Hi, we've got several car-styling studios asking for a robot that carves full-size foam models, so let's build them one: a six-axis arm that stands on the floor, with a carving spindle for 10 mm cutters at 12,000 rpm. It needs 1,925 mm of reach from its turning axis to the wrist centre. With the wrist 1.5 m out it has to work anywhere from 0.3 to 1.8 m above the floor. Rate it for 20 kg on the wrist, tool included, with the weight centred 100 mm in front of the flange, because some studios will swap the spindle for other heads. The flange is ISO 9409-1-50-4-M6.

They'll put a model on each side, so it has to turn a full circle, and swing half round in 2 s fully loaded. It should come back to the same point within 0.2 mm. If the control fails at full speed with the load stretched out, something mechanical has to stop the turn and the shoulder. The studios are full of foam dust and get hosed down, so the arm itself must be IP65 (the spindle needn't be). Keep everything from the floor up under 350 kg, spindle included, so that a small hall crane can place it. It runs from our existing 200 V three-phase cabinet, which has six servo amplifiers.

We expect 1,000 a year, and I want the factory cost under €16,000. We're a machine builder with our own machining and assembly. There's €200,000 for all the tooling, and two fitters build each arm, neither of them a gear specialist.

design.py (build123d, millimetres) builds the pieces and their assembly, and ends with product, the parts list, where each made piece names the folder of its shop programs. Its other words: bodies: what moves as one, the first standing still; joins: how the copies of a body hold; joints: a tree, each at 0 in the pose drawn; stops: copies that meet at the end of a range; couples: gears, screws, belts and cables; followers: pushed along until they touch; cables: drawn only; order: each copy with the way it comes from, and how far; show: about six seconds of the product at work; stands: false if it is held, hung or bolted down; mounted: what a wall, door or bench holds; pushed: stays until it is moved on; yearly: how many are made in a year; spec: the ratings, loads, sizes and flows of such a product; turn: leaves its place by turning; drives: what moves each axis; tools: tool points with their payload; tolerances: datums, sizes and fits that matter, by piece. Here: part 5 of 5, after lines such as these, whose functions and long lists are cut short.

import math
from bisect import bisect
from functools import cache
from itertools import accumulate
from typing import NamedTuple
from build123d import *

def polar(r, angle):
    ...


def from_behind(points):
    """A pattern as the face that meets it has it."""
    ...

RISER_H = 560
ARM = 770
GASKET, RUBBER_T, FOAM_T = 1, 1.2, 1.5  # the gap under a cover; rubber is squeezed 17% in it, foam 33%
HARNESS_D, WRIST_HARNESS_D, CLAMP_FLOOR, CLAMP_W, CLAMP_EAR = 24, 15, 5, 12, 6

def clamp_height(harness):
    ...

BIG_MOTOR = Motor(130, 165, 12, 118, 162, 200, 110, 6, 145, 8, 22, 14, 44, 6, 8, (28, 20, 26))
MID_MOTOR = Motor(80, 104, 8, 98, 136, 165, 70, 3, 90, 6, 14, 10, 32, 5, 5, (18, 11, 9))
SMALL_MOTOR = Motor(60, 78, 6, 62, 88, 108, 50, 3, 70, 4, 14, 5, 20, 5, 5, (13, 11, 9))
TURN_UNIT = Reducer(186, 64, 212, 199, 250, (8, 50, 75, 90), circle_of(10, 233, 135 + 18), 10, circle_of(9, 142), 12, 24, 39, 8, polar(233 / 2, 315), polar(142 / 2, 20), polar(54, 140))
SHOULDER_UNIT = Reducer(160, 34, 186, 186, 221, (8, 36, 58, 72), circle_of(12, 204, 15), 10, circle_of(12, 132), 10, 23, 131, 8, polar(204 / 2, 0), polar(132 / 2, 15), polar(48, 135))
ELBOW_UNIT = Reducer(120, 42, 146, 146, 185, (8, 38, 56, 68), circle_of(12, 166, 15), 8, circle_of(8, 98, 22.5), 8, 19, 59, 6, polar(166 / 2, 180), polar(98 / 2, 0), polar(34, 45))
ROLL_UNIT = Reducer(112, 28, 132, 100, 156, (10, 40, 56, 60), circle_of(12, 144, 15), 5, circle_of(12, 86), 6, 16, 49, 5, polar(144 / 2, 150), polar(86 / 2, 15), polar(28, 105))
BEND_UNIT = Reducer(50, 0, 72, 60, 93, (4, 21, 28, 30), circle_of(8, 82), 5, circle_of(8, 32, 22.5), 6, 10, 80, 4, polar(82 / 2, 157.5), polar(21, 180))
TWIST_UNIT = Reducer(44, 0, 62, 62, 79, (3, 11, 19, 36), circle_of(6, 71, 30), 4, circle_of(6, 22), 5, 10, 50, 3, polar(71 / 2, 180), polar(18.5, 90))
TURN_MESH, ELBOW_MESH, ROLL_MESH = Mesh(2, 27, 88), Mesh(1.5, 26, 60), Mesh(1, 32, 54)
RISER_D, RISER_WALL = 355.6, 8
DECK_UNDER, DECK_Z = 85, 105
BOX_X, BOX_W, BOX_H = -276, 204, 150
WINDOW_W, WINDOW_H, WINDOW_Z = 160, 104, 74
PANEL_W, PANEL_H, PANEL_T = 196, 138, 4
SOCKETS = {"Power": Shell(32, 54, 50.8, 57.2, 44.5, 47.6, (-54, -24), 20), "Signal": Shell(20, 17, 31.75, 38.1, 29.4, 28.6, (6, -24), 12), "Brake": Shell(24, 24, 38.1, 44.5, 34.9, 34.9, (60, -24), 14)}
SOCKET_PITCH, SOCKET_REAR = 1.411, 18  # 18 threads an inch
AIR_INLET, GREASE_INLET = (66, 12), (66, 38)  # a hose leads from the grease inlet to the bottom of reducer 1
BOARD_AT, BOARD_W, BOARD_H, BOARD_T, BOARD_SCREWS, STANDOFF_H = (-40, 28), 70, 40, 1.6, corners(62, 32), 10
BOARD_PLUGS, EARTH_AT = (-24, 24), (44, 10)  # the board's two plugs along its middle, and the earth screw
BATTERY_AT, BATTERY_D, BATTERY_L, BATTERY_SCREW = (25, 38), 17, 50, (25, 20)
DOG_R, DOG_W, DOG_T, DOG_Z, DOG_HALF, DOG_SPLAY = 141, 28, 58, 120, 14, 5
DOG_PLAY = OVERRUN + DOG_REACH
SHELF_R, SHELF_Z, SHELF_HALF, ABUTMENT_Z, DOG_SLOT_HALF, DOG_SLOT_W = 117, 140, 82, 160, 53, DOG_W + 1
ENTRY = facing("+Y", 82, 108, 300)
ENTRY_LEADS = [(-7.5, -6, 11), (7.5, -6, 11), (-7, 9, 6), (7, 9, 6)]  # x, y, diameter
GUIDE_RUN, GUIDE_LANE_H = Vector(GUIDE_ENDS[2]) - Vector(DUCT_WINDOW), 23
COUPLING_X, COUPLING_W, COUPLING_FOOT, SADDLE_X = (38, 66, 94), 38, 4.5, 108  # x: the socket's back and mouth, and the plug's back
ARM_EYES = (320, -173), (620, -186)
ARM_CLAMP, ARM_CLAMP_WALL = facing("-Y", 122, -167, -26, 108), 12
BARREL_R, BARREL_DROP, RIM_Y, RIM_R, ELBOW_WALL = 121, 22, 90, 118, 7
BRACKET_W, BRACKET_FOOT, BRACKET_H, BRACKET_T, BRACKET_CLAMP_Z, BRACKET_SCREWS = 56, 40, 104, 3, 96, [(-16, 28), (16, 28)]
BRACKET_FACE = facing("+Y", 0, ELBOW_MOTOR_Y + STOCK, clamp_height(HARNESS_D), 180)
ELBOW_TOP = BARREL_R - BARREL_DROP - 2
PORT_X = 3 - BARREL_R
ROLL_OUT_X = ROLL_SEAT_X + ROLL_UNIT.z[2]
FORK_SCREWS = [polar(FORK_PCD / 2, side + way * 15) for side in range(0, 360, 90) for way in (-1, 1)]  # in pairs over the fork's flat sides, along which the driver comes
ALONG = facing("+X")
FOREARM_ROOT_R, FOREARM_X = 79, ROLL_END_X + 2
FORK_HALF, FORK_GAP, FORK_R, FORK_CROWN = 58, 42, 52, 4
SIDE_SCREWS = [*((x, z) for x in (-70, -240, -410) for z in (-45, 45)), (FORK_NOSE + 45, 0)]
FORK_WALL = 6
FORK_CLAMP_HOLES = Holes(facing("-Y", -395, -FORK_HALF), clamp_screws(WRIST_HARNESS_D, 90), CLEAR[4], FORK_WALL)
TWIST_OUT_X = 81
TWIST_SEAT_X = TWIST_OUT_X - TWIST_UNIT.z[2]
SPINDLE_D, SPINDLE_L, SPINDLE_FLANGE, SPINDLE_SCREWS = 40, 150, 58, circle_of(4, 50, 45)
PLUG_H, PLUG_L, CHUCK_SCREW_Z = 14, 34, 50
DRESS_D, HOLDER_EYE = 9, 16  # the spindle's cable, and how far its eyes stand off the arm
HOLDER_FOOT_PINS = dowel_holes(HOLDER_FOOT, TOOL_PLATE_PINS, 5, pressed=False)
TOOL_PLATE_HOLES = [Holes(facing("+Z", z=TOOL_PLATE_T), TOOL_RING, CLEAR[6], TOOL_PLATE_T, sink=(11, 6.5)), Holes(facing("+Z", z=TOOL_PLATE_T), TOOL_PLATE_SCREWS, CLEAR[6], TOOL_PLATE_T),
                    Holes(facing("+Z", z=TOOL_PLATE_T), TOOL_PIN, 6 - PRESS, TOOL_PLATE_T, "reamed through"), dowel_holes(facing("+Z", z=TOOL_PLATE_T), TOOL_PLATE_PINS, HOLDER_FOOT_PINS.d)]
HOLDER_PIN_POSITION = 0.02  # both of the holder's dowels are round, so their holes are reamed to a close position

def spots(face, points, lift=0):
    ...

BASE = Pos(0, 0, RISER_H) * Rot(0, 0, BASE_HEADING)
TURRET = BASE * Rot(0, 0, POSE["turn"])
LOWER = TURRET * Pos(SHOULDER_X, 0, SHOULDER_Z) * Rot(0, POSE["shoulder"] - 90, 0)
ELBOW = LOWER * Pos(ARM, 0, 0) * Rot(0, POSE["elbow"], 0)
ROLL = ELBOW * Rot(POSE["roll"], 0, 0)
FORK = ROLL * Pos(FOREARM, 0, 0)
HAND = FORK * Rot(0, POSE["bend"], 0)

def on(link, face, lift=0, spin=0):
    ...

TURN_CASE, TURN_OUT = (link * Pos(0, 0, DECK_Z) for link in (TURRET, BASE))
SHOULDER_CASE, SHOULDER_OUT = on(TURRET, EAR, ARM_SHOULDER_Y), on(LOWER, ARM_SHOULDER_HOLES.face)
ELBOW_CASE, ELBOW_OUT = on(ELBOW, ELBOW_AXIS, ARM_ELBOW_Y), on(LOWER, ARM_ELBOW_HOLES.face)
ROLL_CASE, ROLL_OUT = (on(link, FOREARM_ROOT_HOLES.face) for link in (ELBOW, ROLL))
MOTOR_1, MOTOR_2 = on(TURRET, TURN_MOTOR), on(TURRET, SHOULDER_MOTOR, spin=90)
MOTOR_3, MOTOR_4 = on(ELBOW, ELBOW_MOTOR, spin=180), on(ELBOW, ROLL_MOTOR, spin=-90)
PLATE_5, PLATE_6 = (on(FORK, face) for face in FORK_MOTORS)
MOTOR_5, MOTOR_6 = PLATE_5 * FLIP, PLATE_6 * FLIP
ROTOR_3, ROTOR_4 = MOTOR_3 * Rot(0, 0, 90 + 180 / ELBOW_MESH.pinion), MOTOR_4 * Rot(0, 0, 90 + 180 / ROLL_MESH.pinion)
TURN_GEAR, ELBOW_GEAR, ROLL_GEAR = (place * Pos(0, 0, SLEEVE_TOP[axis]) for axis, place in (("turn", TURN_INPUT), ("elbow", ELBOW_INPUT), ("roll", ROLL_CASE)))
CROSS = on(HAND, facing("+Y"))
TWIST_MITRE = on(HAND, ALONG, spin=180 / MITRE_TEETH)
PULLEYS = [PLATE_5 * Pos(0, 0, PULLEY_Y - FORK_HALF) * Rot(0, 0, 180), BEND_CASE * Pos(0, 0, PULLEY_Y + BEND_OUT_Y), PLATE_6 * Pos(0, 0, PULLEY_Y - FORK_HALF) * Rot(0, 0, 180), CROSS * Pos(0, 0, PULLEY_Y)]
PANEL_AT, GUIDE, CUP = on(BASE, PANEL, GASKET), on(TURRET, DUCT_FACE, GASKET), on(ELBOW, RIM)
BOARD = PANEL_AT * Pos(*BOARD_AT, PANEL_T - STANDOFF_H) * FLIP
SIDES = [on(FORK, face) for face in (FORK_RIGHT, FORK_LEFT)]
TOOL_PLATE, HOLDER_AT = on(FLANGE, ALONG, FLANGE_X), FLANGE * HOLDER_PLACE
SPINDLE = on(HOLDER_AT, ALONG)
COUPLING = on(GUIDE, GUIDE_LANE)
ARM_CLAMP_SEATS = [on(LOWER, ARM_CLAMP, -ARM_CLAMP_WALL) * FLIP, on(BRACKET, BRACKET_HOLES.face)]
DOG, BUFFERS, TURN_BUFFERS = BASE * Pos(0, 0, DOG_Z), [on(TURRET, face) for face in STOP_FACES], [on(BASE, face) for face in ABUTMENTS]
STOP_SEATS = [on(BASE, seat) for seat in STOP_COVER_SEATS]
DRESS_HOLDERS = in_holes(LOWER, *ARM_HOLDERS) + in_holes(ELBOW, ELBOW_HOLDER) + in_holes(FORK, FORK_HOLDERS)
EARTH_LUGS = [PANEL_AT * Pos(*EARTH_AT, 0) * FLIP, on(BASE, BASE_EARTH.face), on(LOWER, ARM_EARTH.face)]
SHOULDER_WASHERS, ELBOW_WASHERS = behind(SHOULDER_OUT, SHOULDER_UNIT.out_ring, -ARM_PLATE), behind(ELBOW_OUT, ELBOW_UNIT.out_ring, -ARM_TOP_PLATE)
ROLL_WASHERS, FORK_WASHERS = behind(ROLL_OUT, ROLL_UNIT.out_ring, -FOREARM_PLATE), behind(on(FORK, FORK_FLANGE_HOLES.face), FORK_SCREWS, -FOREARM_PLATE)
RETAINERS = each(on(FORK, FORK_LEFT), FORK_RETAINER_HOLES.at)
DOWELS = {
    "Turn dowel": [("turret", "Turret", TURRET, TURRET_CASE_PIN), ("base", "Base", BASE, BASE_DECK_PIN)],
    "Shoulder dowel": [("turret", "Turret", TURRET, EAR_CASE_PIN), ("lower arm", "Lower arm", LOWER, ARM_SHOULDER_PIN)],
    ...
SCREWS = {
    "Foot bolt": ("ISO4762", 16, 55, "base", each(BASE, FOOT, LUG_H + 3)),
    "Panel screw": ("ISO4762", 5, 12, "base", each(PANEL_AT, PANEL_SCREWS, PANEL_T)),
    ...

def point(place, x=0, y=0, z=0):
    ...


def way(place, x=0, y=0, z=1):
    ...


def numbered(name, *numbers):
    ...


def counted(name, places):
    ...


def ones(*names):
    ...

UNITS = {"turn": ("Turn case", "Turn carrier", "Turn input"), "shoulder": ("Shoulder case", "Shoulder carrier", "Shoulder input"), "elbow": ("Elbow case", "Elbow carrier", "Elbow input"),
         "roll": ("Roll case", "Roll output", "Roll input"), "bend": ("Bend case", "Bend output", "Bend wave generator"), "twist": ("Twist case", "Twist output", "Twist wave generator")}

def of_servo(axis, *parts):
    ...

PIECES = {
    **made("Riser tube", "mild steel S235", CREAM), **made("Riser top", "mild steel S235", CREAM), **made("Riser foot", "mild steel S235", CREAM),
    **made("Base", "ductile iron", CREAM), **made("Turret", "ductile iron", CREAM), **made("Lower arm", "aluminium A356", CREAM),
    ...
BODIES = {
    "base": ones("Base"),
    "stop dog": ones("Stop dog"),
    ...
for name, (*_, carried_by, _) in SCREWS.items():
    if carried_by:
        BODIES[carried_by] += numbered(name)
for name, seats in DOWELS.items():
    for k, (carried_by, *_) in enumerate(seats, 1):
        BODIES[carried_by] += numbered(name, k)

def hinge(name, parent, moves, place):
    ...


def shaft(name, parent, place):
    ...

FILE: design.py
# The ranges are the bare robot's, and the controller keeps them. Axes 1 and 2 have hard stops, a degree past them; axis 3 is limited by the controller's monitored limits.
# This tool's holder reaches further back than the hand: with it on, the controller limits the bend to 105 degrees either way, which is 3 short of the fork at the worst twist.
JOINTS = [
    hinge("turn", "base", "turret", TURN_OUT * Pos(0, 0, 35)), hinge("shoulder", "turret", "lower arm", SHOULDER_CASE * Pos(0, 0, 35)), hinge("elbow", "lower arm", "elbow", ELBOW_CASE * Pos(0, 0, 35)),
    hinge("roll", "elbow", "forearm", on(ELBOW, ALONG, ROLL_OUT_X - 30)), hinge("bend", "forearm", "hand", CROSS), hinge("twist", "hand", "flange", on(HAND, ALONG, TWIST_OUT_X - 16)),
    shaft("turn gear", "turret", TURN_GEAR), shaft("turn rotor", "turret", MOTOR_1), shaft("shoulder rotor", "turret", MOTOR_2), shaft("elbow gear", "elbow", ELBOW_GEAR), shaft("elbow rotor", "elbow", MOTOR_3),
    shaft("roll gear", "elbow", ROLL_GEAR), shaft("roll rotor", "elbow", MOTOR_4), shaft("bend input", "forearm", PULLEYS[1]), shaft("bend rotor", "forearm", PULLEYS[0]),
    shaft("twist input", "hand", TWIST_MITRE * Pos(0, 0, TWIST_SEAT_X - 15)), shaft("cross shaft", "hand", CROSS * Pos(0, 0, 47)), shaft("twist rotor", "forearm", PULLEYS[2]), shaft("cutter", "flange", SPINDLE),
    {**shaft("stop dog", "base", DOG * Pos(0, 0, (SHELF_Z - DOG_Z) / 2)), "range": [-DOG_PLAY, DOG_PLAY], "lifts_off": True},  # it lies in its slot, 2 under the turret's lip
]


def through_unit(follows, axis, ratio):
    return {"follows": follows, "drive": axis, "ratio": ratio, "between": [f"{UNITS[axis][2]}-1", f"{UNITS[axis][1]}-1"], "unit": True}


def spur(axis, mesh):
    return {"follows": f"{axis} rotor", "drive": f"{axis} gear", "ratio": -mesh.gear / mesh.pinion, "between": ones(f"{axis.title()} pinion", f"{axis.title()} gear")}

COUPLES = [
    through_unit("turn gear", "turn", TURN_UNIT.ratio), spur("turn", TURN_MESH), through_unit("shoulder rotor", "shoulder", SHOULDER_UNIT.ratio),
    through_unit("elbow gear", "elbow", ELBOW_UNIT.ratio), spur("elbow", ELBOW_MESH), through_unit("roll gear", "roll", ROLL_UNIT.ratio), spur("roll", ROLL_MESH),
    through_unit("bend input", "bend", BEND_UNIT.ratio), {"follows": "bend rotor", "drive": "bend input", "between": ["Pulley-1", "Plain pulley-1"], "belt": "Bend belt-1"},
    # the cross shaft lies on axis 5, so motor 6 also turns once for each turn of the bend; its drive says so, these ratios hold with the bend at rest
    through_unit("twist input", "twist", -TWIST_UNIT.ratio), {"follows": "cross shaft", "drive": "twist input", "ratio": -1, "between": ["Mitre gear-1", "Mitre gear-2"]},
    {"follows": "twist rotor", "drive": "cross shaft", "between": ["Pulley-2", "Plain pulley-2"], "belt": "Twist belt-1"},
]

JOINS = [
    ["Riser foot-1", "Riser tube-1", "weld"], ["Riser top-1", "Riser tube-1", "weld"],  # MAG fillet welds; the foot from inside, before the top goes on
    *[[post, "Connector plate-1", "press"] for post in numbered("Standoff", 1, 2, 3, 4)], ["Battery-1", "Battery clip-1", "clamp"], ["Harness plug-1", "Harness socket-1", "snap"],
    *[[*ones(piece, seat), "press"] for piece, seat in (
        ("Foot dowel", "Riser top"), ("Diamond dowel", "Riser top"), ("Turn stop pin", "Turret"), ("Turn bearing inner", "Turn gear"), ("Turn seal", "Turret"), ("Cable entry", "Turret"), ("V-ring seal", "Guide sleeve"),
        ("Elbow bearing inner", "Elbow gear"), ("Elbow seal", "Elbow housing"), ("Roll tube", "Roll housing"), ("Roll seal", "Forearm"),
        ("Trunnion bearing inner", "Trunnion"), ("Trunnion seal", "Wrist fork"), ("Cross seal", "Trunnion"), ("Tool dowel", "Tool plate"))],
    *[[f"Cross bearing inner-{k}", "Cross shaft-1", "press"] for k in (1, 2)],
    *[[f"{name}-{k}", f"{piece}-1", "press"] for name, seats in DOWELS.items() for k, (_, piece, *_) in enumerate(seats, 1)],
]

# ---------------------------------------------------------------- order of assembly
UP, DOWN, LEFT, RIGHT, AHEAD, BACK = (0, 0, 1), (0, 0, -1), (0, 1, 0), (0, -1, 0), (1, 0, 0), (-1, 0, 0)


def put(copies, place=None, side=UP, travel=60):
    copies = [copies if copies[0] == "@" or copies[-1].isdigit() else f"{copies}-1"] if isinstance(copies, str) else copies
    return {"put": copies, **({"from": way(place, *side), "travel": travel} if place else {})}


def screw_in(name, *numbers):
    _, _, length, _, places = SCREWS[name]
    return put(numbered(name, *numbers), places[(numbers or [1])[0] - 1], UP, length + 10)


def group(name, *steps):
    return {"group": name, "steps": list(steps)}


def rings(name, k=1):
    return [f"{name} inner-{k}", f"{name} outer-{k}"]


def keyed_servo(axis, rotor, key):
    return [put(of_servo(axis, "stator", "rotor", "brake", "encoder")), put(key, rotor, AHEAD, 15)]


def servo_with_pinion(axis, rotor, end_washer_copy):
    return group(f"{axis} motor", *keyed_servo(axis, rotor, of_servo(axis, "key")), put(f"{axis.title()} motor O-ring", rotor, DOWN, 55), put(f"{axis.title()} pinion", rotor, DOWN, 45), put(end_washer_copy, rotor, DOWN, 10), screw_in(f"{axis.title()} pinion screw"))


def press_dowel(name, k=1):
    *_, link, holes = DOWELS[f"{name} dowel"][k - 1]
    return put(f"{name} dowel-{k}", on(link, holes.face), UP, 45)


def sealed_unit(axis, case, parts=3):
    return [put(ones(*UNITS[axis][:parts])), put(ones(f"{axis.title()} carrier O-ring", f"{axis.title()} inner O-ring"), case, DOWN, 10), put(f"{axis.title()} case O-ring", case, UP, 50)]


def geared_unit(axis, case):
    """The centre gear's bearing is pressed on here, by its inner ring; it then slides into the casting."""
    name = axis.title()
    return group(f"{axis} reducer", *sealed_unit(axis, case), put(f"{name} gear", case), screw_in(f"{name} gear screw"), put(rings(f"{name} bearing"), case, UP, 20))


def by_path(copy, place, *moves):
    return {"put": [copy], "path": [[round(length * v, 3) for v in way(place, *side)] for side, length in moves]}


def belted_servo(axis, k, plate):
    return group(f"{axis} motor", *keyed_servo(axis, PULLEYS[2 * k - 2], f"Small key-{2 * k}"), put(f"Motor plate-{k}", plate, UP, 30), screw_in(f"{axis.title()} motor screw"),
                 put(f"Pulley-{k}", plate, UP, 25), screw_in("Pulley screw", 2 * k - 1))


ORDER = [
    put("Riser foot"), put("Riser tube", BASE), put("Riser top", BASE), put(ones("Foot dowel", "Diamond dowel"), BASE),
    geared_unit("turn", TURN_CASE),
    group("plugged base", put("Base"), screw_in("Deck plug"), put("Earth lug-2", BASE, DOWN, 120), screw_in("Link earth screw", 1), put("Grease union", BASE, DOWN, 120), put("Stop dog", BASE, UP, 30), press_dowel("Turn", 2)),
    group("turn tube", put("Turn tube"), put("Turn tube O-ring", BASE, UP, 170)),
    group("base and turret", put("Turret"), put(ones("Turn seal", "Turn stop pin"), BASE, DOWN, 90), press_dowel("Turn"), press_dowel("Shoulder"), put("@turn reducer", BASE, DOWN, 90), screw_in("Turn case screw"),
          put("@plugged base", BASE, DOWN, 80), screw_in("Turn carrier screw"), put("@turn tube", BASE, DOWN, 280), screw_in("Turn tube screw"),
          # With the base open below, the base's harness is drawn in through the duct, and the leads of motors 1 and 2 through the entry's hole, crimped contacts first: down the tube and out of the box.
          # Their socket and plugs stay outside, and their slack is laid round the drum. The slit entry is then closed round its four leads and pressed home.
          put("Cable entry", TURRET, LEFT, 30), put("Base gasket", BASE, DOWN, 20), put("Base cover", BASE, DOWN, 20), screw_in("Base cover screw"), put("Eyebolt", BASE, UP, 25)),
    put("@base and turret", BASE), put(numbered("Foot washer", 1, 2, 3, 4), BASE, UP, 20), screw_in("Foot bolt"), screw_in("Turret plug"),
    servo_with_pinion("turn", MOTOR_1, "Large end washer"), put("@turn motor", BASE, UP, 130), screw_in("Turn motor screw"),
    *[step for k, seat in enumerate(STOP_SEATS, 1) for step in (group(f"turn buffer {k}", put(f"Turn buffer-{k}"), put(f"Stop cover-{k}", seat, UP, 10), screw_in("Turn buffer screw", k)),
                                                                put(f"@turn buffer {k}", seat, UP, 60), screw_in("Stop cover screw", 2 * k - 1, 2 * k))],
    *[step for k, place in enumerate(BUFFERS, 1) for step in (put(f"Buffer-{k}", place, UP, 20), screw_in("Buffer screw", k))],
    group("shoulder reducer", *sealed_unit("shoulder", SHOULDER_CASE, 2)), put("@shoulder reducer", TURRET, RIGHT, 60), screw_in("Shoulder case screw"),
    screw_in("Turret grease plug", 1), screw_in("Turret grease plug", 2),
    group("shoulder motor", *keyed_servo("shoulder", MOTOR_2, "Large key-2"), put("Shoulder motor O-ring", MOTOR_2, DOWN, 55), put("Shoulder input", MOTOR_2, DOWN, 40), screw_in("Shoulder input screw")),
    put("@shoulder motor", TURRET, LEFT, 120), screw_in("Shoulder motor screw"),
    group("lower arm", put("Lower arm"), press_dowel("Shoulder", 2), press_dowel("Elbow", 2), screw_in("Arm plug", 1, 2, 3, 4), screw_in("Arm plug", 5, 6, 7, 8),
          screw_in("Arm grease plug", 1), screw_in("Arm grease plug", 2)),
    put("@lower arm", TURRET, RIGHT, 180), put(counted("Shoulder washer", SHOULDER_WASHERS), TURRET, RIGHT, 100), screw_in("Shoulder carrier screw"),
    geared_unit("elbow", ELBOW_CASE), servo_with_pinion("elbow", ROTOR_3, "Small end washer"),
    group("elbow", put("Elbow housing"), screw_in("Floor plug"), press_dowel("Elbow"), press_dowel("Nose"), put("Elbow seal", ELBOW, RIGHT, 90), put("@elbow reducer", ELBOW, RIGHT, 90), screw_in("Elbow case screw"),
          put("@elbow motor", ELBOW, LEFT, 140), screw_in("Elbow motor screw"), screw_in("Elbow grease plug"), put("Harness bracket", ELBOW, LEFT, 100), screw_in("Bracket screw"),
          put(ones("Air outlet", "User socket"), ELBOW, BACK, 20), screw_in("Elbow top screw")),
    put("@elbow", ELBOW, LEFT, 40), put(counted("Elbow washer", ELBOW_WASHERS), ELBOW, RIGHT, 100), screw_in("Elbow carrier screw"),
    group("elbow tube", put("Elbow tube"), put("Elbow tube O-ring", ELBOW, LEFT, 135)), put("@elbow tube", ELBOW, RIGHT, 210), screw_in("Elbow tube screw"),
    servo_with_pinion("roll", ROTOR_4, "Small end washer-2"),
    group("roll drive", put("Roll housing"), press_dowel("Roll"), put("Roll tube", ELBOW, AHEAD, 100), put("@roll motor", ELBOW, BACK, 45), screw_in("Roll motor screw"), screw_in("Roll grease plug")),
    put("@roll drive", ELBOW, AHEAD, 125), screw_in("Roll housing screw"),
    group("roll reducer", put(ones(*UNITS["roll"])), put("Roll gear", ROLL_CASE), screw_in("Roll gear screw")), put("@roll reducer", ELBOW, AHEAD, 110), screw_in("Roll case screw"),
    group("forearm", put("Forearm"), put("Roll seal", ROLL, BACK, 30), press_dowel("Roll", 2), press_dowel("Fork"), screw_in("Forearm grease plug")), put("@forearm", ROLL, AHEAD, 40), put(counted("Roll washer", ROLL_WASHERS), ROLL, AHEAD, 270), screw_in("Roll output screw"),
    group("twist reducer", put(ones(*UNITS["twist"])), put("Mitre key-2", TWIST_MITRE, AHEAD, 10), put("Mitre gear-2", HAND, BACK, 25), screw_in("Mitre screw", 2)),
    group("cross shaft", put("Cross shaft"), put(rings("Cross bearing"), CROSS, UP, 50), put("Mitre key", CROSS, AHEAD, 10), put("Mitre gear", CROSS, DOWN, 25), screw_in("Mitre screw", 1)),
    group("trunnion", put("Trunnion"), put(rings("Trunnion bearing"), CROSS, DOWN, 30), put("Cross seal", CROSS, DOWN, 20), put("@cross shaft", CROSS, DOWN, 60), put(rings("Cross bearing", 2), CROSS, UP, 30), put("Shim ring", CROSS, UP, 25)),
    group("hand", put("Hand"), press_dowel("Bend", 2), press_dowel("Twist")), group("tool flange", put("Tool flange"), press_dowel("Twist", 2)),
    group("wrist", put("Wrist fork"), press_dowel("Bend"), put("Trunnion seal", FORK, LEFT, 25), put("@hand", FORK, AHEAD, 110), put(ones(*UNITS["bend"]), FORK, RIGHT, 45), screw_in("Bend case screw"), screw_in("Bend output screw"),
          put("@twist reducer", HAND, AHEAD, 70), screw_in("Twist case screw"), put("@tool flange", HAND, AHEAD, 20), screw_in("Flange screw"), screw_in("Hand grease plug", 1), screw_in("Hand grease plug", 2),
          put("@trunnion", FORK, LEFT, 60), screw_in("Trunnion screw"), put(counted("Retainer washer", RETAINERS), FORK, LEFT, 25), screw_in("Retainer screw"), put("Fork O-ring", FORK, BACK, 15)),
    # The arm's harness goes in at the shoulder's opening and is passed on at the elbow's, one lead with its plug at a time; its own plug hangs out of the shoulder.
    # The slack of the wrist's leads is coiled into the forearm's open end, and the wrist goes over their plugs.
    put("@wrist", FORK, AHEAD, 30),
    *[by_path(f"{name}-{k}", FORK, (AHEAD, 30), ((0, y, z), 60)) for name in ("Fork washer", "Fork screw") for k, (y, z) in enumerate(from_behind(FORK_SCREWS), 1)],
    # Each clamp is closed round it in the open and then screwed to its seat, and each motor of the wrist is plugged in before it goes home.
    put("Wrist clamp", FORK, LEFT, 120), screw_in("Wrist clamp screw"), put("Arm clamp-2", ELBOW, LEFT, 80), screw_in("Elbow clamp screw"),
    by_path("Arm clamp-1", LOWER, (LEFT, 6), (BACK, ARM_CLAMP.origin.X), (RIGHT, 80)), screw_in("Arm clamp screw"), put("Earth lug-3", LOWER, RIGHT, 100), screw_in("Link earth screw", 2),
    *[step for k in (1, 2) for step in (put(f"Small key-{2 * k + 1}", PULLEYS[2 * k - 1], AHEAD, 10), put(f"Plain pulley-{k}", PULLEYS[2 * k - 1], UP, 25), screw_in("Pulley screw", 2 * k))],
    belted_servo("twist", 2, PLATE_6), put("@twist motor", FORK, LEFT, 120), belted_servo("bend", 1, PLATE_5), put("@bend motor", FORK, RIGHT, 120),
    {**put(ones("Bend belt", "Twist belt")), "in_place": "wound"},  # hung on the motor's pulley and slid onto the plain one, with the motor 3 in; the motor is then drawn back and screwed down
    screw_in("Motor plate screw", 1, 2, 3, 4), screw_in("Motor plate screw", 5, 6, 7, 8),
    group("battery", put("Battery clip"), put("Battery", PANEL_AT, AHEAD, 35)),
    group("connector plate", put("Connector plate"), put(numbered("Standoff", 1, 2, 3, 4), PANEL_AT, UP, 20),
          put([f"{name} socket gasket-1" for name in SOCKETS], PANEL_AT, UP, 10), put([f"{name} socket-1" for name in SOCKETS], PANEL_AT, UP, 30), screw_in("Socket screw"),
          put(ones("Air inlet", "Grease inlet"), PANEL_AT, UP, 25), put(numbered("Inlet nut", 1, 2), PANEL_AT, DOWN, 20), put("Battery board", BOARD, UP, 20), screw_in("Board screw"),
          put("@battery", BOARD, UP, 20), screw_in("Battery screw"), put("Earth lug", BOARD, UP, 20), screw_in("Earth screw")),
    # the gasket goes over the leads' free ends, whose contacts then click into the sockets from behind
    put("Connector gasket", PANEL_AT, UP, 20), put("@connector plate", PANEL_AT, UP, 40), screw_in("Panel screw"), put([f"{name} plug-1" for name in SOCKETS], PANEL_AT, UP, 30),
    # the slack is coiled into the shoulder; gaskets, cover and guide plate go over the two harnesses' free ends, which are then coupled and clamped
    put(ones("Shoulder gasket", "Cap gasket", "Duct gasket"), TURRET, RIGHT, 30),
    put("Shoulder cover", TURRET, RIGHT, 30), screw_in("Shoulder cover screw"), put("Elbow cap", TURRET, RIGHT, 30), screw_in("Elbow cap screw"),
    group("guide plate", put("Guide plate"), put("Sleeve gasket", GUIDE, UP, 10), put("Guide sleeve", GUIDE, UP, 30), screw_in("Sleeve screw"), put("V-ring seal", GUIDE, DOWN, 20)),
    put("@guide plate", GUIDE, UP, 30), screw_in("Guide plate screw"), put("Harness socket", GUIDE, UP, 30), screw_in("Coupling screw"), put("Harness plug", COUPLING, AHEAD, 20),
    put("Harness saddle", GUIDE, UP, 30), screw_in("Saddle screw"),
    put("Guide gasket", GUIDE, UP, 40), put("Guide cover", GUIDE, UP, 45), screw_in("Guide cover screw"), put("Cup gasket", CUP, UP, 90), put("Motor cup", CUP, UP, 95), screw_in("Cup screw"),
    *[step for k, side in enumerate(SIDES) for step in (put(f"Side gasket-{k + 1}", side, UP, 30), put(f"Side cover-{k + 1}", side, UP, 30),
                                                        screw_in("Side cover screw", *range(k * len(SIDE_SCREWS) + 1, (k + 1) * len(SIDE_SCREWS) + 1)))],
    group("tool plate", put("Tool plate"), put("Tool dowel", TOOL_PLATE, DOWN, 20), press_dowel("Holder"), press_dowel("Holder", 2)), put("@tool plate", TOOL_PLATE, UP, 20), screw_in("Tool plate screw"),
    put("Spindle holder", TOOL_PLATE, UP, 20), screw_in("Holder screw"),
    put(ones("Spindle", "Spindle rotor"), SPINDLE, UP, 160), screw_in("Spindle screw"), put("Cutter", SPINDLE, UP, 45), screw_in("Chuck screw"), put("Spindle plug", HOLDER_AT, LEFT, 20),
    *[put(f"Cable holder-{k + 1}", place, UP, 15) for k, place in enumerate(DRESS_HOLDERS)],
]

# ---------------------------------------------------------------- cables
def run(body_name, place, *corners_):
    """Corners of a cable's way on one body; a fourth number is the bend's radius there."""
    return [(body_name, Vector(point(place, *corner[:3])), corner[3:]) for corner in corners_]


def cable(d, finish, *runs):
    """Straights between the corners, joined by bends of 3.1 diameters' radius or more."""
    stations = [station for stretch in runs for station in stretch]
    ways = [(b[1] - a[1]).normalized() for a, b in zip(stations, stations[1:])]
    through = [(stations[0][0], stations[0][1], ways[0])]
    for (body_name, corner, radius), before, after in zip(stations[1:], ways, ways[1:]):
        lead = (radius[0] if radius else 3.1 * d) * math.tan(math.radians(before.get_angle(after)) / 2)
        through += [(body_name, corner - before * lead, before), (body_name, corner + after * lead, after)] if lead > 1 else [(body_name, corner, after)]
    through.append((stations[-1][0], stations[-1][1], ways[-1]))
    apart = [station for station, following in zip(through, through[1:]) if (following[1] - station[1]).length > 1] + through[-1:]
    return {"d": d, "finish": finish, "through": [[name, [round(v, 2) for v in spot], [round(v, 4) for v in heading]] for name, spot, heading in apart]}


def lane(middle, offset, radius):
    """The corners of one lead of a bundle whose middle bends with the radius; offset: from the middle, at its start."""
    ways, stations = [(b[1] - a[1]).normalized() for a, b in zip(middle, middle[1:])], []
    for (body_name, corner, wider), before, after in zip(middle, ways[:1] + ways, ways + ways[-1:]):
        mitre, inward = before + after, after - before * after.dot(before)
        shift = offset - before * (offset.dot(mitre) / before.dot(mitre))
        stations.append((body_name, corner + shift, (max((radius, *wider)) - offset.dot(inward.normalized()),) if inward.length > 1e-4 else ()))
        offset = shift - after * shift.dot(after)
    return stations


def plugs_of(motor, place, body_name, ahead):
    """The last straights into a motor's power plug and its encoder plug."""
    seats = (motor.side / 2, motor.stator - 0.15 * motor.side), (0.36 * motor.side, (motor.brake + motor.length) / 2 - 2)
    return [run(body_name, place, (x + motor.plugs[2] + ahead, 0, z), (x + motor.plugs[2], 0, z)) for x, z in seats]


def from_panel(at, rear, dy, dz, straight):
    return run("base", PANEL_AT, *[(at[0] + dy, at[1] - dz, PANEL_T - rear - back) for back in (0, straight)])


def from_socket(name, dy=0, dz=0, straight=20):
    return from_panel(SOCKETS[name].at, SOCKET_REAR, dy, dz, straight)


def up_the_tube(x, y, low, high):
    """From under the deck up through axis 1, to a corner in the turret's duct."""
    return run("base", BASE, (x, y, low)) + run("turret", TURRET, tuple((TURRET.inverse() * BASE * Pos(x, y, high)).position))


def round_the_drum(r, z, x, y, low, high):
    """A slack turn over the harness's loop, r from axis 1 at the height z, then in from the left and up the tube."""
    turn = [(*corner, z, r - SLACK_CENTRE) for corner in ((-SLACK_CENTRE, -r), (r, -r), (r, r))]
    return run("base", BASE, *turn, (x, r, low, r - SLACK_LAST_CENTRE)) + up_the_tube(x, y, low, high)


def past_arm_clamp(length, *radius):
    return run("lower arm", ARM_CLAMP_SEATS[0], (0, -length, clamp_height(HARNESS_D), *radius))


def lane_offset(frame, place):
    """place: one of ten round the middle lead, whose own is None."""
    return Vector(point(frame, 0, *((0, 0) if place is None else polar(LANE_R, 36 * place)))) - frame.position


def in_base_harness(place, join):
    """A lead joins the harness so far behind axis 1, and ends in its socket on the guide plate."""
    return lane(run("base", BASE_LANE, (-join, BASE_LOOP[0][1], 0)) + BASE_HARNESS, lane_offset(BASE_LANE, place), DUCT_BEND)


def in_arm_harness(place, past_clamp=0):
    """A lead starts in the harness's plug, and leaves the harness so far past the clamp in the elbow."""
    return lane(ARM_HARNESS + run("elbow", ELBOW, (0, BRACKET_FACE.origin.Y + BRACKET_CLAMP_Z + past_clamp, 0)), lane_offset(COUPLING, place), HARNESS_BEND)


def to_the_wrist(x, y, past_clamp):
    """One of four leads that go on over motor 4, through axis 4 and through the clamp in the fork."""
    middle = WRIST_HARNESS + run("forearm", FORK, (FORK_CLAMP_HOLES.face.origin.X + past_clamp, WRIST_LANE_Y, 0))
    return lane(middle, Vector(point(ELBOW, x * WRIST_LANE, y * WRIST_LANE)) - ELBOW.position, WRIST_BEND)[1:]


def to_the_entry(k, *corners_):
    hole_x, hole_y, _ = ENTRY_LEADS[k]
    return run("turret", TURRET, *corners_) + run("turret", ENTRY_AT, (hole_x, hole_y, -42))


ENTRY_AT = on(TURRET, ENTRY)
POWER, SIGNAL, AIR, DRESS, EARTH = "black rubber", "dark grey rubber", "blue plastic", "#d4d4d2 rubber", "#7fb832 plastic"
PLUGS = [plugs_of(*motor) for motor in ((BIG_MOTOR, MOTOR_1, "turret", 40), (BIG_MOTOR, MOTOR_2, "turret", 70), (MID_MOTOR, MOTOR_3, "elbow", 24), (SMALL_MOTOR, MOTOR_4, "elbow", 19),
                                        (SMALL_MOTOR, MOTOR_5, "forearm", 19), (SMALL_MOTOR, MOTOR_6, "forearm", 19))]

# Two harnesses of torsion-rated leads in braided sleeves, gripped at their connectors and by four clamps. A slack loop lies in the base, and one in the arm's shoulder
# Laid at mid travel, 1080, 920 and 910 mm lie free between the grips at axes 1, 2 and 3, and twist 167, 138 and 172 degrees a metre of the 180 that the leads are rated for.
LANE_R, HARNESS_BEND, DUCT_BEND, HARNESS_Y, HARNESS_Z, WRIST_LANE, WRIST_BEND = 9, 57, 30, -10, 40, 3, 23
LOOP_Y, ARM_LANE_Y, ELBOW_LANE_Y = -112, ARM_CLAMP.origin.Y + ARM_CLAMP_WALL + clamp_height(HARNESS_D), -166
WRIST_LANE_Y = FORK_WALL - FORK_HALF + clamp_height(WRIST_HARNESS_D)
BASE_LANE, BASE_LOOP = BASE * Pos(0, HARNESS_Y, HARNESS_Z) * Rot(0, 0, -10), [(140, -78), (140, 39), (66, 39)]
BASE_HARNESS = (run("base", BASE_LANE, *[(x, y, 0, HARNESS_BEND) for x, y in (*BASE_LOOP, (0, 0))]) + up_the_tube(0, HARNESS_Y, HARNESS_Z, 286)[1:]
                + run("turret", COUPLING, (7, 0, -110, HARNESS_BEND), (7, 0, GUIDE_LANE_H), (COUPLING_X[0], 0, GUIDE_LANE_H)))
SHOULDER_LOOP = (run("turret", COUPLING, (COUPLING_X[2], 0, GUIDE_LANE_H), (GUIDE_RUN.length - 5, 0, GUIDE_LANE_H))
                 + run("lower arm", LOWER, *[(x, LOOP_Y, z) for x, z in ((8, -6), (66, -49), (146, -49), (146, 76))], (-78, LOOP_Y, 76, 65)) + past_arm_clamp(-210, 65))
ARM_HARNESS = SHOULDER_LOOP + past_arm_clamp(220, 250) + run("lower arm", LOWER, (520, ARM_LANE_Y, -30, 200), (660, ELBOW_LANE_Y, 0, 200), (ARM, ELBOW_LANE_Y, 0))
# The leads of motors 1 and 2 take up axis 1 in a slack turn of their own, whose bends have common centres
SLACK_POWER_R, SLACK_SIGNAL_R, SLACK_CENTRE, SLACK_LAST_CENTRE = 125, 113, 55, 75
# The wrist's leads take up axis 4 in a slack coil in the forearm's cone, laid at mid travel
COIL_X, COIL_R, COIL_PITCH, COIL_TURNS, COIL_LEAD, COIL_BEND = 350, 36, 28, 4, 40, 30
COIL = [(COIL_X + k * COIL_PITCH / 4, *polar(COIL_R * math.sqrt(2), 135 + 90 * k), COIL_R) for k in range(4 * COIL_TURNS + 1)]
WRIST_HARNESS = (run("elbow", ELBOW, (5, 137, 0), (5, 137, 62), (30, 16, 58), (100, 14, 52), (126, 0, 0), (FOREARM_X, 0, 0))
                 + run("forearm", ROLL, (COIL_X - 2 * COIL_LEAD, 0, 0, COIL_BEND), (COIL_X - COIL_LEAD, 0, COIL_R, COIL_BEND), *COIL)
                 + run("forearm", FORK, (-470, -29, 0, COIL_BEND), (-425, WRIST_LANE_Y, 0)))

# Supply, from the controller's cabinet through the three base sockets (13 A a pin):
#   power socket: six servo amplifiers, 200 V three-phase; axes 1 and 2: 17 A, 50 A peak on four pins a phase and 2.5 mm2; axis 3: 7 A, 21 A peak on two pins and 1 mm2; axes 4 to 6: 2.8 A, 8.4 A peak on 0.5 mm2;
#             protective earth to a screw of its own on connector plate, base and lower arm, and to every motor, whose bare flange earths its link
#   signal socket: encoder supply 5 V 1 A and one serial pair for each of the six encoders; back-up 3.6 V 0.3 mA from the battery, by way of the battery board
#   brake socket: brake supply 24 V 4 A, one switched output a brake, which joins the motor's power lead; twelve user lines, 24 V 1 A, to the socket on the elbow
#   spindle: its own 48 V driver in the cabinet, 10 A and 20 A peak, by the outside cable
#   Breaker, fuses and the amplifiers' current limits are in the cabinet.
#   The stop button on the cabinet and the pendant opens the amplifiers' contactor and the brake supply: the brakes close. By the same two channels it opens the contactor of the spindle's 48 V,
#   whose break contacts short the spindle's windings through resistors: the cutter stands in a second, and starts again only after a reset.
CABLES = [
    *[cable(shell.cable, POWER, run("base", BASE, (BOX_X - 80 - PANEL_T - GASKET, y, WINDOW_Z - z), (BOX_X - 194, y, WINDOW_Z - z), (BOX_X - 48, 0.35 * y, -150, 400), (-RISER_D / 2 - 24, 0.35 * y, -RISER_H + 70, 200), (-RISER_D / 2 - 24, 0.35 * y, -RISER_H + 10)))
      for shell in SOCKETS.values() for y, z in [shell.at]],
    # axes 1 and 2: power with brake, and encoder
    cable(11, POWER, from_socket("Power", -8, 11, 30), run("base", BASE, (-216, -48, 97), (-165, -31, 71), (-96, -57, 66)), round_the_drum(SLACK_POWER_R, 84, -3, 17, 50, 269), to_the_entry(0, (40, 32, 279)),
          run("turret", TURRET, (74.5, 186, 306), (-90, 226, 296, 60), (-178, 179, 288)), PLUGS[0][0]),
    cable(11, POWER, from_socket("Power", 6, 11, 26), run("base", BASE, (-166, -7, 70), (-79, -12, 65)), round_the_drum(SLACK_POWER_R, 69, -10, 5, 36, 290), to_the_entry(1, (53, 26, 279)),
          run("turret", TURRET, (89.5, 177, 306), (150, 226, 304), (150, 130.5, 204)), PLUGS[1][0][1:]),
    cable(6, SIGNAL, from_socket("Signal", -3, 8, 30), run("base", BASE, (-124, 25, 50)), round_the_drum(SLACK_SIGNAL_R, 80, 15, 10, 67, 262), to_the_entry(2, (51, 47, 276)),
          run("turret", TURRET, (75, 170, 291), (-90, 208, 280, 60), (-196, 196, 280), (-196, 196, 437, 30)), PLUGS[0][1][1:]),
    cable(6, SIGNAL, from_socket("Signal", 7, 5, 13), run("base", BASE, (-218, -3, 87), (-83, 5, 55)), round_the_drum(SLACK_SIGNAL_R, 60, 12, 5, 60, 265), to_the_entry(3, (70, 49, 273)),
          run("turret", TURRET, (89, 211, 291, 28), (150, 211, 291, 28)), PLUGS[1][1][1:]),
    cable(5, POWER, from_socket("Brake", 0, 12, 18), run("base", BASE, (-240, 0, 122)), from_socket("Power", 17, 9, 18)[::-1]),  # brakes
    cable(6, AIR, from_panel(GREASE_INLET, 14, 0, 0, 15), run("base", BASE, (*TURN_UNIT.grease, 50), (*TURN_UNIT.grease, DECK_UNDER - 14))),  # grease
    # the base's harness: power and brakes of axes 3 to 6, earth, their encoders, user lines and air
    cable(7, POWER, from_socket("Power", 0, -3, 11), run("base", BASE, (-91, -74, 47)), in_base_harness(None, 68)),
    cable(6, POWER, from_socket("Power", -10, -6, 10), run("base", BASE, (-191, -70, 76)), in_base_harness(4, 55)),
    cable(6, POWER, from_socket("Power", -4, -13, 10), run("base", BASE, (-124, -76, 46)), in_base_harness(6, 67)),
    cable(6, POWER, from_socket("Power", 9, -2, 10), run("base", BASE, (-97, -66, 60)), in_base_harness(2, 55)),
    cable(3, EARTH, from_socket("Power", 2, -18, 10), run("base", BASE, (-121, -63, 44)), in_base_harness(1, 60)),
    cable(5, SIGNAL, from_socket("Signal", -5, -3, 13), run("base", BASE, (-176, -49, 61)), in_base_harness(5, 64)),
    cable(5, SIGNAL, from_socket("Signal", 0, -9, 10), run("base", BASE, (-83, -39, 35)), in_base_harness(9, 55)),
    cable(5, SIGNAL, from_socket("Signal", 6, -4, 10), run("base", BASE, (-131, -23, 31)), in_base_harness(7, 58)),
    cable(5, SIGNAL, from_socket("Signal", 0, 2, 11), run("base", BASE, (-184, -31, 69)), in_base_harness(3, 58)),
    cable(6, SIGNAL, from_socket("Brake", 0, -4, 11), run("base", BASE, (-162, -59, 35)), in_base_harness(0, 57)),
    cable(6, AIR, from_panel(AIR_INLET, 14, 0, 0, 10), run("base", BASE, (-155, -7, 47)), in_base_harness(8, 55)),
    # the arm's harness: power with brake, and encoder, of axes 3 to 6 in turn; air, user lines and earth
    cable(7, POWER, in_arm_harness(None, 33), run("elbow", ELBOW, (-70, 118, -44)), PLUGS[2][0]),
    cable(5, SIGNAL, in_arm_harness(9, 27), run("elbow", ELBOW, (-49, 145, -31)), PLUGS[2][1]),
    cable(6, POWER, in_arm_harness(4, 38), run("elbow", ELBOW, (-21, 109, 83), (72, 49, 58)), PLUGS[3][0]),
    cable(5, SIGNAL, in_arm_harness(7, 31), run("elbow", ELBOW, (21, 125, 33)), PLUGS[3][1]),
    cable(6, POWER, in_arm_harness(6, 24), to_the_wrist(-1, 1, 17), PLUGS[4][0]),
    cable(5, SIGNAL, in_arm_harness(3, 18), to_the_wrist(-1, -1, 26), run("forearm", FORK, (-361, 0, 14)), PLUGS[4][1]),
    cable(6, POWER, in_arm_harness(8, 35), to_the_wrist(1, 1, 16), run("forearm", FORK, (-336, -30, -38), (-248, 5, -38)), PLUGS[5][0]),
    cable(5, SIGNAL, in_arm_harness(5, 19), to_the_wrist(1, -1, 15), run("forearm", FORK, (-335, -38, 37), (-240, -38, 37)), PLUGS[5][1]),
    cable(6, AIR, in_arm_harness(2, 22), run("elbow", ELBOW, (-32, 141, -15), (-75, 26, -BARREL_DROP), (PORT_X + 7, 26, -BARREL_DROP))),
    cable(6, SIGNAL, in_arm_harness(0, 20), run("elbow", ELBOW, (-79, 144, -4), (-84, 62, -BARREL_DROP), (PORT_X + 9, 62, -BARREL_DROP))),
    cable(3, EARTH, lane(SHOULDER_LOOP + past_arm_clamp(26), lane_offset(COUPLING, 1), HARNESS_BEND), run("lower arm", LOWER, (160, -140, 14), (166, -114, 10), (170, -114, -74), (84, -108, -82)), run("lower arm", EARTH_LUGS[2], (56, 0, 8), (30, 0, 2), (16, 0, 2))),
    # battery to board, board to the signal socket, and earth
    *[cable(1.2, colour, run("base", PANEL_AT, (BATTERY_AT[0] - BATTERY_L / 2, BATTERY_AT[1] + dy, -12), (-4, BATTERY_AT[1] + dy, -12), (-4, BATTERY_AT[1] + dy, dy - 24))
            + run("base", BOARD, (BOARD_PLUGS[0], -dy, 17), (BOARD_PLUGS[0], -dy, BOARD_T + 6))) for colour, dy in (("red plastic", 1), ("black plastic", -1))],
    *[cable(1.2, colour, run("base", BOARD, (BOARD_PLUGS[1], dy, BOARD_T + 6), (BOARD_PLUGS[1], dy, 24)) + from_socket("Signal", -11, -5 - dy, 17)[::-1])
      for colour, dy in (("red plastic", 1), ("black plastic", -1))],
    cable(3, EARTH, from_socket("Power", -18, 0, 12), run("base", BASE, (-217, -56, 45), (-135, -18, 72)), run("base", EARTH_LUGS[1], (34, 0, 2), (16, 0, 2))),
    cable(3, EARTH, from_socket("Power", 8, -19, 12), run("base", PANEL_AT, (EARTH_AT[0] - 34, 4, -26), (EARTH_AT[0] - 34, EARTH_AT[1], -2), (EARTH_AT[0] - 16, EARTH_AT[1], -2))),
    # the spindle's cable, outside
    cable(DRESS_D, DRESS, run("base", BASE, (-120, -170, -RISER_H + 6), (-150, -250, -300, 500), (-130, -300, 120, 500)), run("turret", TURRET, (100, -250, 430, 200), (150, -340, 560, 70)),
          run("lower arm", LOWER, *[(x + dx, y - HOLDER_EYE, 0, 70) for x, y in ARM_EYES for dx in (-60, 60)], (ARM + 30, -213, 150, 70)),
          run("elbow", ELBOW, (-170, 20, ELBOW_TOP + HOLDER_EYE, 60), (100, 20, ELBOW_TOP + HOLDER_EYE, 60), (165, 108, 70, 70), (215, 112, -130, 100)), run("forearm", ROLL, (440, 100, -125, 110), (505, 70, 77, 60), (560, 0, 55 + HOLDER_EYE, 50)),
          run("forearm", FORK, (-118, 0, 55 + HOLDER_EYE, 60), (-20, 0, 195, 70)), run("flange", HOLDER_AT, (-530, 40 + PLUG_H, 0, 70), (-275 - PLUG_L, 40 + PLUG_H, 0))),
    cable(6, POWER, run("flange", HOLDER_AT, (-275, 31, 0), (-275, 0, 0), (-SPINDLE_L, 0, 0))),
]


# At full stretch, weight, tool and a payload 100 mm off the flange ask 1000 of axis 2 and 415 of axis 3. The controller then takes 0.7 s to full speed on axes 1 and 2 and 0.45 s on axis 3;
# axes 2 and 3 share their ramp, and axes 1 and 2 their top speed. In such moves the tilt reaches 940 of reducer 4's 1070 N m, and 3240 of reducer 1's 3920.
RATINGS = {"turn": (970, 2840, 190), "shoulder": (1060, 3000, 205), "elbow": (440, 1030, 210), "roll": (84, 250, 400), "bend": (45, 96, 360), "twist": (29, 44, 610)}

product = {
    "name": "Six-axis industrial robot arm, 1925 mm reach, on a riser, with carving spindle",
    "yearly": 1000,
    "pieces": PIECES,
    "bodies": BODIES,
    "joins": JOINS,
    "joints": JOINTS,
    "couples": COUPLES,
    "followers": [{"joint": "stop dog", "between": ones("Stop dog", "Turn stop pin"), "pushed": True}],
    "stops": [{"joint": "stop dog", "at": end, "between": ["Stop dog-1", f"Turn buffer-{k}"]} for k, end in enumerate((DOG_PLAY, -DOG_PLAY), 1)],
    "drives": [*[{"joint": axis, "by": of_servo(axis, "stator", "rotor"), "rated": rated, "peak": peak, "speed": speed, "brake": True, **({"with": "bend"} if axis == "twist" else {})}
                 for axis, (rated, peak, speed) in RATINGS.items()],
               {"joint": "cutter", "by": ones("Spindle", "Spindle rotor"), "rated": 0.3, "peak": 0.6, "speed": 72000, "brake": False}],
    "tools": [{"on": "Tool flange-1", "at": point(TOOL_PLATE), "payload_kg": 20}],
    "cables": CABLES,
    "tolerances": {piece: {"features": [{"at": point(spot), "size": "H7", "position": HOLDER_PIN_POSITION} for spot in spots(pins.face, pins.at, -pins.depth / 2)]}
                   for piece, pins in (("Tool plate", TOOL_PLATE_HOLES[3]), ("Spindle holder", HOLDER_FOOT_PINS))},
    "order": ORDER,
    "show": [
        {"move": {"shoulder": -12, "elbow": -8, "bend": -25, "cutter": 720}, "seconds": 1},
        {"move": {"turn": 55, "shoulder": 22, "elbow": -18, "roll": 50, "bend": 20, "twist": -90, "cutter": 1800}, "seconds": 1.5},
        {"move": {"turn": 30, "shoulder": 42, "elbow": -38, "roll": 20, "bend": 45, "twist": -30, "cutter": 2880}, "seconds": 1},
        {"move": {"turn": -40, "shoulder": 30, "elbow": -12, "roll": -60, "bend": -100, "twist": 120, "cutter": 4320}, "seconds": 1.5},
        {"move": {"turn": 0, "shoulder": 0, "elbow": 0, "roll": 0, "bend": 0, "twist": 0, "cutter": 5400}, "seconds": 1.2},
    ],
    "stands": False,
    "mounted": ["Riser foot-1"],  # by six anchors, which belong to the floor and are set before the base goes on
    "spec": {"grams": 300000, "volts": 200, "ip": 65, "mates": [["Tool flange-1", "PCD 50"]]},
}
